**Hand-over: cable management panel for 10-inch wall cabinets**

The customer sells small network cabinets to installers. Patch cords hang across the ports and pull on the plugs. They want a 10-inch cable management panel, one unit high, that carries cords sideways across the front of the cabinet.

**Volume and price:** 4,000 a year, at most EUR 4 ex works with fixings.

**Fit**
- Panel 254 mm wide, in a unit pitch of 44.45 mm with neighbours above and below.
- Rail holes are 9.5 mm square, for M6, at 236.5 mm across and 31.75 mm upright. Rails are 1.5 to 2 mm thick with 222 mm clear between them. Their spacing can be out by 3 mm in total.
- At most 10 mm deep behind the panel's face, because cables pass there. The door closes 65 mm in front of the rails.
- It should cover its unit, so that cooling air does not leak forwards.
- It comes off from the front without moving a neighbour.

**Cords**
- Room for 12 cords of up to 6 mm at every support; about a metre of each hangs there, at 0.03 kg/m.
- Supports at most 110 mm apart, the outer ones within 35 mm of the panel's ends.
- Cords go in and out with both plugs connected, by hand, with 20 N at most. Nothing to take off and lose.

**Handling**
- A cord tugged sideways along its run puts up to 10 N on a support.
- A 50 N push on the middle of the panel may bend it 1 mm at most.
- Fitters pull panels out by whatever sticks out: allow 50 N straight outward on one support.
- At most 200 g with fixings, to stay in the customer's postage band.

**Environment:** indoors, 5 to 40 °C, dry winter air to 80% humidity.

The designer's answer:

**What the cords and the fitter ask for**

Twelve cords at 0.03 kg/m weigh 12 × 0.03 × 9.81 = 3.5 N per metre. I design each support for 5 N, which covers 16 cords. Twelve 6 mm cords fill 12 × 28.3 = 340 mm². Loosely laid cords fill about half their space, so a support needs some 700 mm².

The harder loads come from hands: 50 N on the middle of the panel, 10 N sideways on a support and 50 N outward. The outer supports are at least 254 − 2 × 35 = 184 mm apart, so a third is needed between them.

**A steel face with separate plastic rings**

A single nylon moulding would save assembly, but it is too soft. Even a solid bar 43.7 mm high and 10 mm deep, the whole depth allowed, bends 50 × 236.5³ / (48 × 1100 × 3640) = 3.4 mm under the push. So I make the face of metal.

A slotted duct with a cover would hold many cords, but the cover is a loose part. Open rings let the cords in from the front. Three identical plastic rings on a steel plate need one mould and one blank, which serves the price.

**A shallow channel, flat at the ears**

A flat 1.2 mm plate has a second moment of area of 6.3 mm⁴ and would bend 10 mm under 50 N. Two flanges, 8 mm deep overall, raise it to about 270 mm⁴, and the deflection falls to 50 × 236.5³ / (48 × 210,000 × 270) = 0.24 mm. The slots and flat ears add a little, so I count on 0.3 mm.

The material is DC01 steel. A 1.5 mm sheet would add about 29 g to a 175 g product and break the mass limit. The flanges are 206 mm long and pass between the rails with 8 mm to spare at each end. Reliefs 1.5 mm wide separate them from the ears.

The plate is 43.7 mm high, or 43.86 mm coated, which leaves 0.59 mm to its neighbours. The ear slots are 10 × 7 mm. An M6 screw has 1.9 mm each way along the coated slot, so the pair takes up 3.8 mm of spacing error. Round 7 mm holes would take up less than 1 mm.

**A ring that opens without a hinge**

A plain gap wide enough for a cord also lets it out, and a hinged gate adds pieces. I split the ring into two springy arms whose ends overlap by about 17 mm. The hook curls over the top and the bow ends under it. A cord pulling outward lifts the bow against the hook, which stops it. To open the ring, the user pushes the bow aside and the hook outward.

The hook's end stands about 5 mm off the bow while the bow's tip is 1.1 mm off the hook, so the gap is a funnel that guides the cord in. The 1.1 mm leaves room for mould steel. On the panel, the sprung base leans the arms together and nearly closes it.

Inside, the ring is about 30 mm wide and 37 mm high. A 20 mm straight part and a rounded top give 30 × 20 + π/2 × 15 × 17 = 1,000 mm². The hook stands 54.8 mm off the face.

**Arms sized by the sideways tug**

The hook is the taller arm, so it governs. With 10 N at its tip, the section just above the root fillet sees 10 × 46 / 14.8 = 31 MPa in bending, and about 35 MPa with the twist. Moist PA6 yields near 45 MPa. A 4.5 mm root would see 51 MPa in bending alone, so the root is 5.4 mm. The arms taper to 3.7 and 3.6 mm at the tips, which spreads the strain when they open. A 1.5 mm fillet blends each into its foot.

**Snapped on from the front**

Two screws a ring would add six screws and six tightening operations per panel. I use latches instead. Two legs hang from the raised bridge of the base, each with a 0.8 mm barb 14 mm long. Passing the coated slot bends a leg by about 0.8 mm over 6.6 mm: 1.5 × 1.1 × 0.8 / 6.6² = 3.0% strain. Moist PA6 takes 3 to 4% once. That leaves no sure margin, so pressing in is to be tested; if legs crack, they must be thinner.

The legs slant by 25°, with their roots further out than the barbs, so a pull does not curl the barbs inward off their edges.

The base is a leaf spring. It stands on a beaded heel under each foot, 32 mm apart, and the barbs draw its middle down. The beads are drawn 0.1 mm into the bare sheet, and 0.08 mm of powder on each face makes that 0.26 mm, to keep the ring from rattling. How much of this grip creep leaves is to be tested. A rib under the bridge stops it after 0.8 mm when pressed home.

A 2.8 × 1.6 mm tongue locates the ring upright and can take the cords' weight. It sits 0.7 mm off centre, so a ring turned round will not seat. Two 3 mm pegs locate it along the panel and take the sideways force of a tug. The barbs still have to hold the base against tipping.

**Punched plate, moulded rings**

At 4,000 plates a year a progressive die does not pay. A turret punch cuts the blank and a press brake folds the flanges. The narrowest web, between tongue and latch slots, is one sheet thickness. The burr faces the rear. The plate is then powder coated, and the slot clearances allow for the coat.

At 12,000 rings a year a mould does pay. It parts in the plane of the loop. Base, legs and tongue are profiles along the pull, so no slides are needed. The base is hollowed to walls of 2 to 3 mm, and each solid arm fills through a gate in its own foot. Draft is 0.5°, with none on barbs and beads, so that they bear along their whole length.

**Bought fixings**

The kit is four M6 × 10 pan head screws, four nylon washers and four cage nuts for 9.5 mm holes. The washer takes 1.6 mm of the screw, the coated ear 1.4 mm, and a 2 mm rail with the cage's hooks and shoulder 3.5 mm. So 10 − 1.6 − 1.4 − 3.5 = 3.5 mm enters the 4 mm nut, of which 0.6 mm is the screw's point. The 12 mm washers clear those of the next unit, whose holes are 12.7 mm away.

**Order of assembly**

1. Lay the coated plate face up on a nest with room for the barbs.
2. Condition the rings with moisture, so that the latches do not crack.
3. Press each ring in by its bridge until both latches click, then tug it.
4. Pack the screws, washers and cage nuts.
5. On site, clip in the nuts, start all four screws, level, tighten and lay in the cords.

**Check against the brief**

- Width, unit height and hole pattern: met, at 254 mm, 43.86 mm of 44.45 mm, and 236.5 × 31.75 mm.
- Rail spacing error: met, 3.8 mm against 3 mm.
- Between the rails: met, 206 mm flanges in 222 mm.
- Depth behind the face: met, about 8.2 mm at the flanges and 1.4 + 8 = 9.4 mm at the cage nuts, of 10 mm.
- Door: met, about 57 mm from the rails, of 65 mm.
- Covering the unit: met, apart from the small slots and bend reliefs.
- Removal from the front: met, with four screws and 0.59 mm to the neighbours. They are not captive and can be dropped.
- Supports: met, 96.5 mm apart (limit 110) and 30.5 mm from the ends (limit 35).
- Twelve cords: met, 700 mm² loosely laid in about 1,000 mm².
- Cords' weight: 5 N at the bow's top gives 5 × 39.5 / 14.7 = 13 MPa at its root, against 45 MPa. Its sag over months is still to be worked out.
- Cords in and out by hand: to be tested. I estimate an opening of 6 to 7 mm at 3 to 10 N; dry nylon is the stiffer.
- No loose part in use: met.
- Sideways tug of 10 N: to be tested. 35 MPa leaves a modest margin, and a harder tug will bend an arm for good. The barbs' hold against tipping needs the same test, and so does the loop's hold on the cords, because a tug also pushes the bow aside. As 3 to 10 N opens the loop by hand, a 10 N tug may open it too. If it does, the bow must be stiffened, or its tip caught by the hook; the model has neither.
- Push on the middle: met, about 0.3 mm of 1 mm.
- Outward pull of 50 N: missed at the top of the loop. Before the hook takes its share, the bow would see 50 × 19 / 14.7 = 65 MPa at its root and 50 × 19 / 9.6 = 99 MPa at its 4.6 mm knee. The hook, pulled alone, would see 50 × 22 / 14.8 = 74 MPa at its root and 50 × 20.5 / 8.9 = 115 MPa at its 4.5 mm knee. Fitters will not look for the base, so before the ring mould is ordered both arms must be strengthened from the root well into the bend, and still open with 20 N at most. The model still has the arms without this strengthening. At the base, the barbs bear only 50 / (2 × 14 × 0.7) = 2.6 MPa; that hold is to be tested.
- Mass: met, 175 g with fixings, of 200 g.
- Humidity: to be tested, for swelling in the slots and for latch strain in dry air.
- Temperature: not shown. Moist nylon at 40 °C is weaker than the 45 MPa I used, so the strengthened arms must be sized for that heat.
- Price: not costed; it must be checked against EUR 4 ex works before release. The single ring mould without slides, the snap fit and the punched steel plate serve it. Brushing the burrs off by hand works against it.

design.py (build123d, millimetres) builds the pieces and their assembly, and ends with product, the parts list, where each made piece names the folder of its shop programs. Its other words: joins: how the copies of a body hold; order: each copy with the way it comes from, and how far; show: about six seconds of the product at work; stands: false if it is held, hung or bolted down; mounted: what a wall, door or bench holds; beside: lies by the product; limbs: a latch, tab or flap that bends as part of its piece; carries: the load of its use; yearly: how many are made in a year; spec: the ratings, loads, sizes and flows of such a product; tools: tool points with their payload.

FILE: design.py
import math

from build123d import *


# Plate
PANEL_L, PANEL_W, SHEET = 254, 43.7, 1.2
FLANGE_L, FLANGE_H, BEND_R = 206, 8, 1.2
RACK_X, RACK_Y = 236.5, 31.75  # hole centres of one unit of a 10-inch rack, for M6
SLOT_L, SLOT_W = 10, 7
RELIEF_W, RELIEF_DEPTH = 1.5, 3.6  # a bend relief at each flange end
RINGS, RING_PITCH = 3, 96.5

# Ring base: two feet and a bridge
BASE_L, BASE_W, FOOT_H, SOLE_Z, EDGE_R = 42, 18, 4.5, 0.7, 0.5
BRIDGE_L, BRIDGE_H, BRIDGE_R, CORNER_R = 22, 6.5, 1.2, 0.6
WALL, FOOT_T, DRAFT = 2, 3, 0.5  # bridge and feet are hollow underneath
# The base is a leaf spring: it stands on a heel under each foot, and the latches draw its middle toward the plate
HEEL_Y, HEEL_W, BEAD_D = 16, 2.4, 2
PRELOAD = 0.1  # the heels are drawn so far into the bare sheet; with 0.08 of powder a face, the base is sprung 0.26

# Ring arms: each rises straight to its knee and turns in through one arc; the bow ends under the hook
ARM_Y, ARM_Z, ROOT_D, ROOT_R, TIP_R = 18, 3.5, 5.4, 1.5, 1.4
HOOK = dict(side=1, lean=3, rise=30, radius=20.5, turn=106, knee_d=4.5, tip_d=3.7)
BOW = dict(side=-1, lean=0, rise=23, radius=19, turn=106, knee_d=4.6, tip_d=3.6)  # moulded 1.1 off the hook, and nearly shut by the sprung base once fitted
ARC_SECTIONS = 13
FLEX_Z, BOW_REACH, BOW_TOP, HOOK_REACH, HOOK_TOP = 7, 6.5, 47.4, -12, 55  # bounds of the parts that bend
BOW_SWING, HOOK_SWING = 11, 6  # degrees aside and outward: together they part the tips by 7.5, for cords up to 7

# Two latches and a locating tongue hang from the bridge into slots of the plate
LATCH_Y, LATCH_W, LATCH_T = 6, 14, 1.2
LATCH_SLANT, LATCH_KNEE = 25, 0.4  # the root lies further out than the barb, so that a pull does not curl it off its edge
LATCH_DEPTH, LATCH_LEAD = 4.5, 0.4
BARB, BARB_LAND, BARB_RAMP, BARB_SUNK = 0.8, 0.5, 25, 0.2
TONGUE_L, TONGUE_T, TONGUE_DEPTH, LEAD = 2.8, 1.6, 5.5, 0.6
TONGUE_Y = 0.7  # off centre: the ring goes in one way round only
PEG_Y, PEG_D, PEG_DEPTH = 11.5, 3, 3  # a peg under each foot keeps a sideways tug off the latches
RIB_L, RIB_R = 11.5, 0.4
# The tongue locates the ring across the plate, the pegs along it
LEG_PLAY, TONGUE_PLAY, PEG_PLAY, END_PLAY = 0.1, 0.2, 0.25, 0.4  # a side; the powder takes 0.08 of each
LATCH_SLOT = (LATCH_W + 2 * END_PLAY, 2.6)
LATCH_SLOT_PITCH = 2 * (LATCH_Y + LEG_PLAY) - LATCH_SLOT[1]
TONGUE_SLOT = (TONGUE_T + 2 * END_PLAY, TONGUE_L + 2 * TONGUE_PLAY)
PEG_SLOT = (PEG_D + 1.5, PEG_D + 2 * PEG_PLAY)  # long, so that the feet can spread

# Fixing kit: ISO 7045 M6 x 10 screws with nylon washers, and M6 cage nuts for 9.5 square rail holes
THREAD, SCREW_L, POINT, HEAD_D, HEAD_H, HEAD_RIM = 6, 10, 0.6, 12, 4.6, 2.6
RECESS_L, RECESS_W, RECESS_DEPTH, RECESS_SLOPE = 6.8, 1.2, 3.2, 55  # cross recess
WASHER_D, WASHER_BORE, WASHER_T = 12, 6.4, 1.6  # clears the next unit's washer, 12.7 away
NUT_W, NUT_H, NUT_R = 10.5, 4, 0.6
CAGE_W, CAGE_H, CAGE_T, CAGE_HOLE, TAB_W, TAB_H = 12.5, 5.3, 0.5, 7, 4, 2.5
CLAW_SPAN, CLAW_W, CLAW_TOP, CLAW_LIP = 9.3, 8, 8, 1.6

UPRIGHT, HANGING = (Align.CENTER, Align.MIN), (Align.CENTER, Align.MAX)
STANDING = (Align.CENTER, Align.CENTER, Align.MIN)


def make_plate():
    """Channel with two flat ears; its face is z = 0."""
    with BuildPart() as plate:
        # Channel
        with BuildSketch(Plane.YZ) as channel:
            Rectangle(PANEL_W, FLANGE_H, align=HANGING)
            fillet(channel.vertices().group_by(Axis.Y)[-1], BEND_R + SHEET)
            with Locations((0, -SHEET - FLANGE_H)):
                RectangleRounded(PANEL_W - 2 * SHEET, 2 * FLANGE_H, BEND_R, mode=Mode.SUBTRACT)
        extrude(amount=FLANGE_L / 2, both=True)
        # Ears
        with BuildSketch():
            Rectangle(PANEL_L, PANEL_W)
            Rectangle(FLANGE_L, PANEL_W, mode=Mode.SUBTRACT)
        extrude(amount=-SHEET)
        # Rack slots, bend reliefs and the seats of the rings
        with BuildSketch():
            with GridLocations(RACK_X, RACK_Y, 2, 2):
                SlotOverall(SLOT_L, SLOT_W)
            with GridLocations(FLANGE_L + RELIEF_W, PANEL_W, 2, 2):
                SlotOverall(2 * RELIEF_DEPTH, RELIEF_W, rotation=90)
            with GridLocations(RING_PITCH, LATCH_SLOT_PITCH, RINGS, 2):
                Rectangle(*LATCH_SLOT)
            with Locations((0, TONGUE_Y)), GridLocations(RING_PITCH, 0, RINGS, 1):
                Rectangle(*TONGUE_SLOT)
            with GridLocations(RING_PITCH, 2 * PEG_Y, RINGS, 2):
                SlotOverall(*PEG_SLOT, rotation=90)
        extrude(amount=-SHEET, mode=Mode.SUBTRACT)
    return plate.part


def arm(side, lean, rise, radius, turn, knee_d, tip_d):
    """A round, tapered arm on the foot at y = side * ARM_Y."""
    with BuildPart() as rod:
        with BuildLine(Plane.YZ) as path:
            straight = PolarLine((side * ARM_Y, ARM_Z), rise, 90 + side * lean)
            JernArc(straight @ 1, straight % 1, radius, side * turn)
        stem, arc = path.edges().sort_by(Axis.Z)
        with Locations(Plane(stem @ 0, (1, 0, 0), stem % 0)):
            Cone(ROOT_D / 2, knee_d / 2, rise, align=STANDING)
        for n in range(ARC_SECTIONS):
            t = n / (ARC_SECTIONS - 1)
            with BuildSketch(Plane(arc @ t, (1, 0, 0), arc % t)):
                Circle((knee_d + (tip_d - knee_d) * t) / 2)
        loft()
        fillet(rod.faces().filter_by(GeomType.PLANE).sort_by(Axis.Z)[-1].edges(), TIP_R)
    return rod.part


def make_ring():
    """Split ring on a hat-shaped base; the plate's face is z = 0, and the loop lies in the parting plane x = 0."""
    root, catch, inner = BRIDGE_H - WALL / 2, -SHEET, LATCH_Y - LATCH_T
    splay = (root - LATCH_KNEE) * math.tan(math.radians(LATCH_SLANT))
    ramp = (BARB + BARB_SUNK) / math.tan(math.radians(BARB_RAMP))
    groove = (HEEL_Y + HEEL_W / 2, BASE_L / 2 - WALL)
    with BuildPart() as ring:
        # Base
        with BuildSketch(Plane.YZ) as hat:
            with Locations((0, SOLE_Z)):
                Rectangle(BASE_L + 4 * ROOT_R, FOOT_H - SOLE_Z, align=UPRIGHT)
                Rectangle(BRIDGE_L, BRIDGE_H - SOLE_Z, align=UPRIGHT)
            fillet(hat.vertices().group_by(Axis.Y)[-1], BRIDGE_R)
            fillet(hat.vertices().group_by(Axis.Y)[1].sort_by(Axis.X)[1:3], CORNER_R)
            # Hollowed between the heels, and grooved under the arms
            RectangleRounded(BRIDGE_L - 2 * WALL, 2 * (BRIDGE_H - WALL), CORNER_R, mode=Mode.SUBTRACT)
            RectangleRounded(2 * HEEL_Y - HEEL_W, 2 * (FOOT_H - FOOT_T), CORNER_R, mode=Mode.SUBTRACT)
            with GridLocations(sum(groove), 0, 2, 1):
                RectangleRounded(groove[1] - groove[0], 2 * (FOOT_H - WALL), CORNER_R, mode=Mode.SUBTRACT)
        extrude(amount=BASE_W / 2, both=True, taper=DRAFT)
        # The two edges that the cords slide over; the rounding runs on down to the feet
        fillet(ring.edges().filter_by(Axis.Y).group_by(Axis.Z)[-2], EDGE_R)
        # Arms, blended into the feet
        add([arm(**HOOK), arm(**BOW)])
        fillet(ring.edges(Select.NEW), ROOT_R)
        # Ends of the feet, cut back to the arms
        with BuildSketch(Plane.YZ):
            Rectangle(BASE_L, 2 * BASE_L, align=UPRIGHT)
        extrude(amount=BASE_W / 2, both=True, taper=DRAFT, mode=Mode.INTERSECT)
        # Legs of the latches
        with BuildSketch(Plane.YZ):
            Polygon((inner + splay, root), (inner, LATCH_KNEE), (inner, -LATCH_DEPTH), (LATCH_Y - LATCH_LEAD, -LATCH_DEPTH),
                    (LATCH_Y, LATCH_LEAD - LATCH_DEPTH), (LATCH_Y, LATCH_KNEE), (LATCH_Y + splay, root), align=None)
            mirror(about=Plane.YZ)
        extrude(amount=LATCH_W / 2, both=True, taper=DRAFT)
        fillet(ring.edges(Select.NEW), RIB_R)
        # A rib stiffens the bridge and stops it when it is pressed home; its tongue takes the weight of the cords
        with BuildSketch(Plane.YZ) as rib:
            with Locations((0, root)):
                Trapezoid(RIB_L, root - SOLE_Z, 90 - LATCH_SLANT, rotation=180, align=UPRIGHT)
            with Locations((TONGUE_Y, root)):
                Rectangle(TONGUE_L, root + TONGUE_DEPTH, align=HANGING)
            chamfer(rib.vertices().group_by(Axis.Y)[0], LEAD)
        extrude(amount=TONGUE_T / 2, both=True, taper=DRAFT)
        fillet(ring.edges(Select.NEW), RIB_R)
        # Pegs
        with Locations((0, PEG_Y, -PEG_DEPTH), (0, -PEG_Y, -PEG_DEPTH)):
            Cylinder(PEG_D / 2, PEG_DEPTH + FOOT_H - WALL, rotation=(0, 0, 90), align=STANDING)
        fillet(ring.edges(Select.NEW), RIB_R)
        chamfer(ring.edges().filter_by_position(Axis.Z, -PEG_DEPTH, -PEG_DEPTH).filter_by(GeomType.CIRCLE), LEAD)
        # The barbs and the beads of the heels grip the sheet; without draft they bear along their whole length
        with BuildSketch(Plane.YZ), Locations((LATCH_Y, catch)):
            Polygon((-BARB_SUNK, 0), (-BARB_SUNK, -BARB_LAND - ramp), (BARB, -BARB_LAND), (BARB, 0), align=None)
            mirror(about=Plane.YZ)
        extrude(amount=LATCH_W / 2, both=True)
        with BuildSketch(Plane.YZ), Locations((0, BEAD_D / 2 - PRELOAD)), GridLocations(2 * HEEL_Y, 0, 2, 1):
            Circle(BEAD_D / 2)
        extrude(amount=BASE_W / 2, both=True)
    return ring.part


def make_screw():
    """Pan head with a cross recess; the head bears on z = 0."""
    with BuildPart() as screw:
        with BuildSketch(Plane.XZ):
            with BuildLine():
                Polyline((0, HEAD_H), (0, -SCREW_L), (THREAD / 2 - POINT, -SCREW_L), (THREAD / 2, POINT - SCREW_L),
                         (THREAD / 2, 0), (HEAD_D / 2, 0), (HEAD_D / 2, HEAD_RIM))
                TangentArc((0, HEAD_H), (HEAD_D / 2, HEAD_RIM), tangent=(1, 0))
            make_face()
        revolve()
        with BuildSketch(Plane.XZ, Plane.YZ), Locations((0, HEAD_H)):
            Trapezoid(RECESS_L, RECESS_DEPTH, RECESS_SLOPE, rotation=180, align=UPRIGHT)
        extrude(amount=RECESS_W / 2, both=True, mode=Mode.SUBTRACT)
    return screw.part


def make_washer():
    """Flat washer that stands on z = 0."""
    with BuildPart() as washer:
        Cylinder(WASHER_D / 2, WASHER_T, align=STANDING)
        Hole(WASHER_BORE / 2)
    return washer.part


def make_square_nut():
    """As it lies in its cage."""
    with BuildPart() as nut:
        with BuildSketch(Plane.XY.offset(CAGE_T)):
            RectangleRounded(NUT_W, NUT_W, NUT_R)
            Circle(THREAD / 2, mode=Mode.SUBTRACT)
        extrude(amount=NUT_H)
    return nut.part


def make_cage():
    """Spring cage with its back on z = 0: two tabs keep the nut in, two claws hook into the rail."""
    wall, neck = (CAGE_W - CAGE_T) / 2, (CLAW_SPAN - CAGE_T) / 2
    back, shoulder, lip = CAGE_T / 2, CAGE_H - CAGE_T / 2, CLAW_TOP - CAGE_T / 2
    half = [(wall, back), (wall, shoulder), (neck, shoulder), (neck, lip), (neck + CLAW_LIP, lip)]
    with BuildPart() as cage:
        with BuildSketch(Plane.XZ):
            with BuildLine():
                FilletPolyline([(-x, z) for x, z in half[::-1]] + half, radius=CAGE_T)
                offset(amount=CAGE_T / 2, side=Side.BOTH)
            make_face()
        extrude(amount=CAGE_W / 2, both=True)
        with Locations((0, 0, CAGE_H)), GridLocations(0, CLAW_W + CAGE_W, 1, 2):
            Box(2 * CAGE_W, CAGE_W, CAGE_H, align=STANDING, mode=Mode.SUBTRACT)
        with GridLocations(0, CAGE_W - CAGE_T, 1, 2):
            Box(TAB_W, CAGE_T, TAB_H, align=STANDING)
        Hole(CAGE_HOLE / 2)
    return cage.part


RING_PLACES = [Pos(0, 0, FLANGE_H) * place for place in GridLocations(RING_PITCH, 0, RINGS, 1)]

SCREW_TILT = math.degrees(math.atan2((WASHER_D - THREAD) / 2, SCREW_L - POINT - WASHER_T))
TILTED = Rot(0, 90 - SCREW_TILT, 0) * Pos(-WASHER_D / 2, 0, WASHER_T)
ON_BACK, ON_END, ON_CLAWS = Pos(), Pos(0, 0, CAGE_W / 2) * Rot(90, 0, 0), Pos(0, 0, CLAW_TOP) * Rot(180, 0, 0)
SCREW_PLACES = [Pos(x, y) * Rot(0, 0, turn) * TILTED
                for x, y, turn in [(6, -90, -170), (35, -104, -25), (-11, -121, -140), (4, -126, -105)]]
NUT_PLACES = [Pos(x, y) * Rot(0, 0, turn) * pose
              for x, y, turn, pose in [(-8, -99, 30, ON_END), (19, -131, -25, ON_CLAWS), (12, -107, -10, ON_BACK), (27, -119, -115, ON_END)]]

if __name__ == "__main__":
    plate, ring = make_plate(), make_ring()
    screw, washer, cage, nut = make_screw(), make_washer(), make_cage(), make_square_nut()
    assembly = Compound(children=[
        Pos(0, 0, FLANGE_H) * plate,  # Plate-1
        *[place * ring for place in RING_PLACES],  # Ring
        *[place * screw for place in SCREW_PLACES],  # Screw
        *[place * Pos(0, 0, -WASHER_T) * washer for place in SCREW_PLACES],  # Washer
        *[place * cage for place in NUT_PLACES],  # Cage
        *[place * nut for place in NUT_PLACES],  # Square nut
    ])

rings = [f"Ring-{n}" for n in range(1, RINGS + 1)]
bows = [f"bow {n}" for n in range(1, RINGS + 1)]
hooks = [f"hook {n}" for n in range(1, RINGS + 1)]
kit = range(1, len(SCREW_PLACES) + 1)
cage_nut = "cage nut M6 for a 9.5 square hole"
from_above = {"from": [0, 0, 1], "travel": 20}
product = {
    "name": "10-inch 1U cable management panel",
    "yearly": 4000,
    "pieces": {
        "Plate": {"folder": "plate", "material": "steel DC01", "finish": "black paint"},  # the paint is a powder coat
        "Ring": {"folder": "ring", "material": "PA6", "finish": "black plastic"},
        "Screw": {"bought": "ISO7045 M6x10", "finish": "zinc steel"},
        "Washer": {"bought": "NYLON M6", "finish": "black plastic"},
        "Cage": {"bought": cage_nut, "material": "spring steel", "finish": "zinc steel", "grams": 1.4},
        "Square nut": {"bought": cage_nut, "material": "mild steel S235", "finish": "zinc steel", "grams": 2.6,
                       "threads": [{"male": False, "d": THREAD, "pitch": 1, "from": [0, 0, CAGE_T], "to": [0, 0, CAGE_T + NUT_H]}]},
    },
    "joins": [[ring, "Plate-1", "snap"] for ring in rings],
    "limbs": [
        *[{"name": bow, "of": ring, "box": [[-ROOT_D, -BASE_L / 2, FLEX_Z], [ROOT_D, BOW_REACH, BOW_TOP]],
           "at": list((place * Pos(0, -ARM_Y, FLEX_Z)).position), "axis": [0, 1, 0], "range": [-BOW_SWING, BOW_SWING]}
          for bow, ring, place in zip(bows, rings, RING_PLACES)],
        # The hook is what the bow leaves above FLEX_Z
        *[{"name": hook, "of": ring, "box": [[-ROOT_D, HOOK_REACH, FLEX_Z], [ROOT_D, BASE_L / 2, HOOK_TOP]],
           "at": list((place * Pos(0, ARM_Y, FLEX_Z)).position), "axis": [-1, 0, 0], "range": [0, HOOK_SWING]}
          for hook, ring, place in zip(hooks, rings, RING_PLACES)],
    ],
    "order": [
        {"put": ["Plate-1"]},
        {"put": rings, **from_above},
        *[{"group": f"screw {n}", "steps": [{"put": [f"Screw-{n}"]}, {"put": [f"Washer-{n}"], "from": list(-place.z_axis.direction), "travel": 15}]}
          for n, place in zip(kit, SCREW_PLACES)],
        *[{"put": [f"@screw {n}"], **from_above} for n in kit],
        *[{"put": [f"Cage-{n}", f"Square nut-{n}"], **from_above} for n in kit],
    ],
    "show": [step for bow, hook, way in zip(bows, hooks, (1, -1, 1)) for step in (
        {"move": {bow: way * BOW_SWING, hook: HOOK_SWING}, "seconds": 1.5},
        {"move": {bow: 0, hook: 0}, "seconds": 0.5})],
    # In use the kit bolts the ears to the rails of a cabinet
    "stands": False,
    "mounted": ["Plate-1"],
    "beside": [f"{name}-{n}" for name in ("Screw", "Washer", "Cage", "Square nut") for n in kit],
    # In the rack -y is down, and each ring carries a metre of each of 16 cords
    "carries": [{"on": [ring], "newtons": 5, "way": [0, -1, 0]} for ring in rings],
    "spec": {
        "size": [PANEL_L, None, None],
        "grams": 175,
        "watts": 0,
        "mates": [["Plate-1", f"holes {RACK_X} x {RACK_Y}"]],
        "swap": {"pull": [0, 0, 1], "grip": "Ring-2", "tools": True, "undo": [f"Screw-{n}" for n in kit]},
        # A short pull on the base of a ring, and a push on the middle of the plate
        "loads": [
            {"on": "Ring-2", "newtons": 50, "way": [0, 0, 1], "at": [0, 0, FLANGE_H + BRIDGE_H]},
            {"on": "Plate-1", "newtons": 50, "way": [0, 0, -1], "at": [BASE_W, 0, FLANGE_H]},
        ],
    },
}
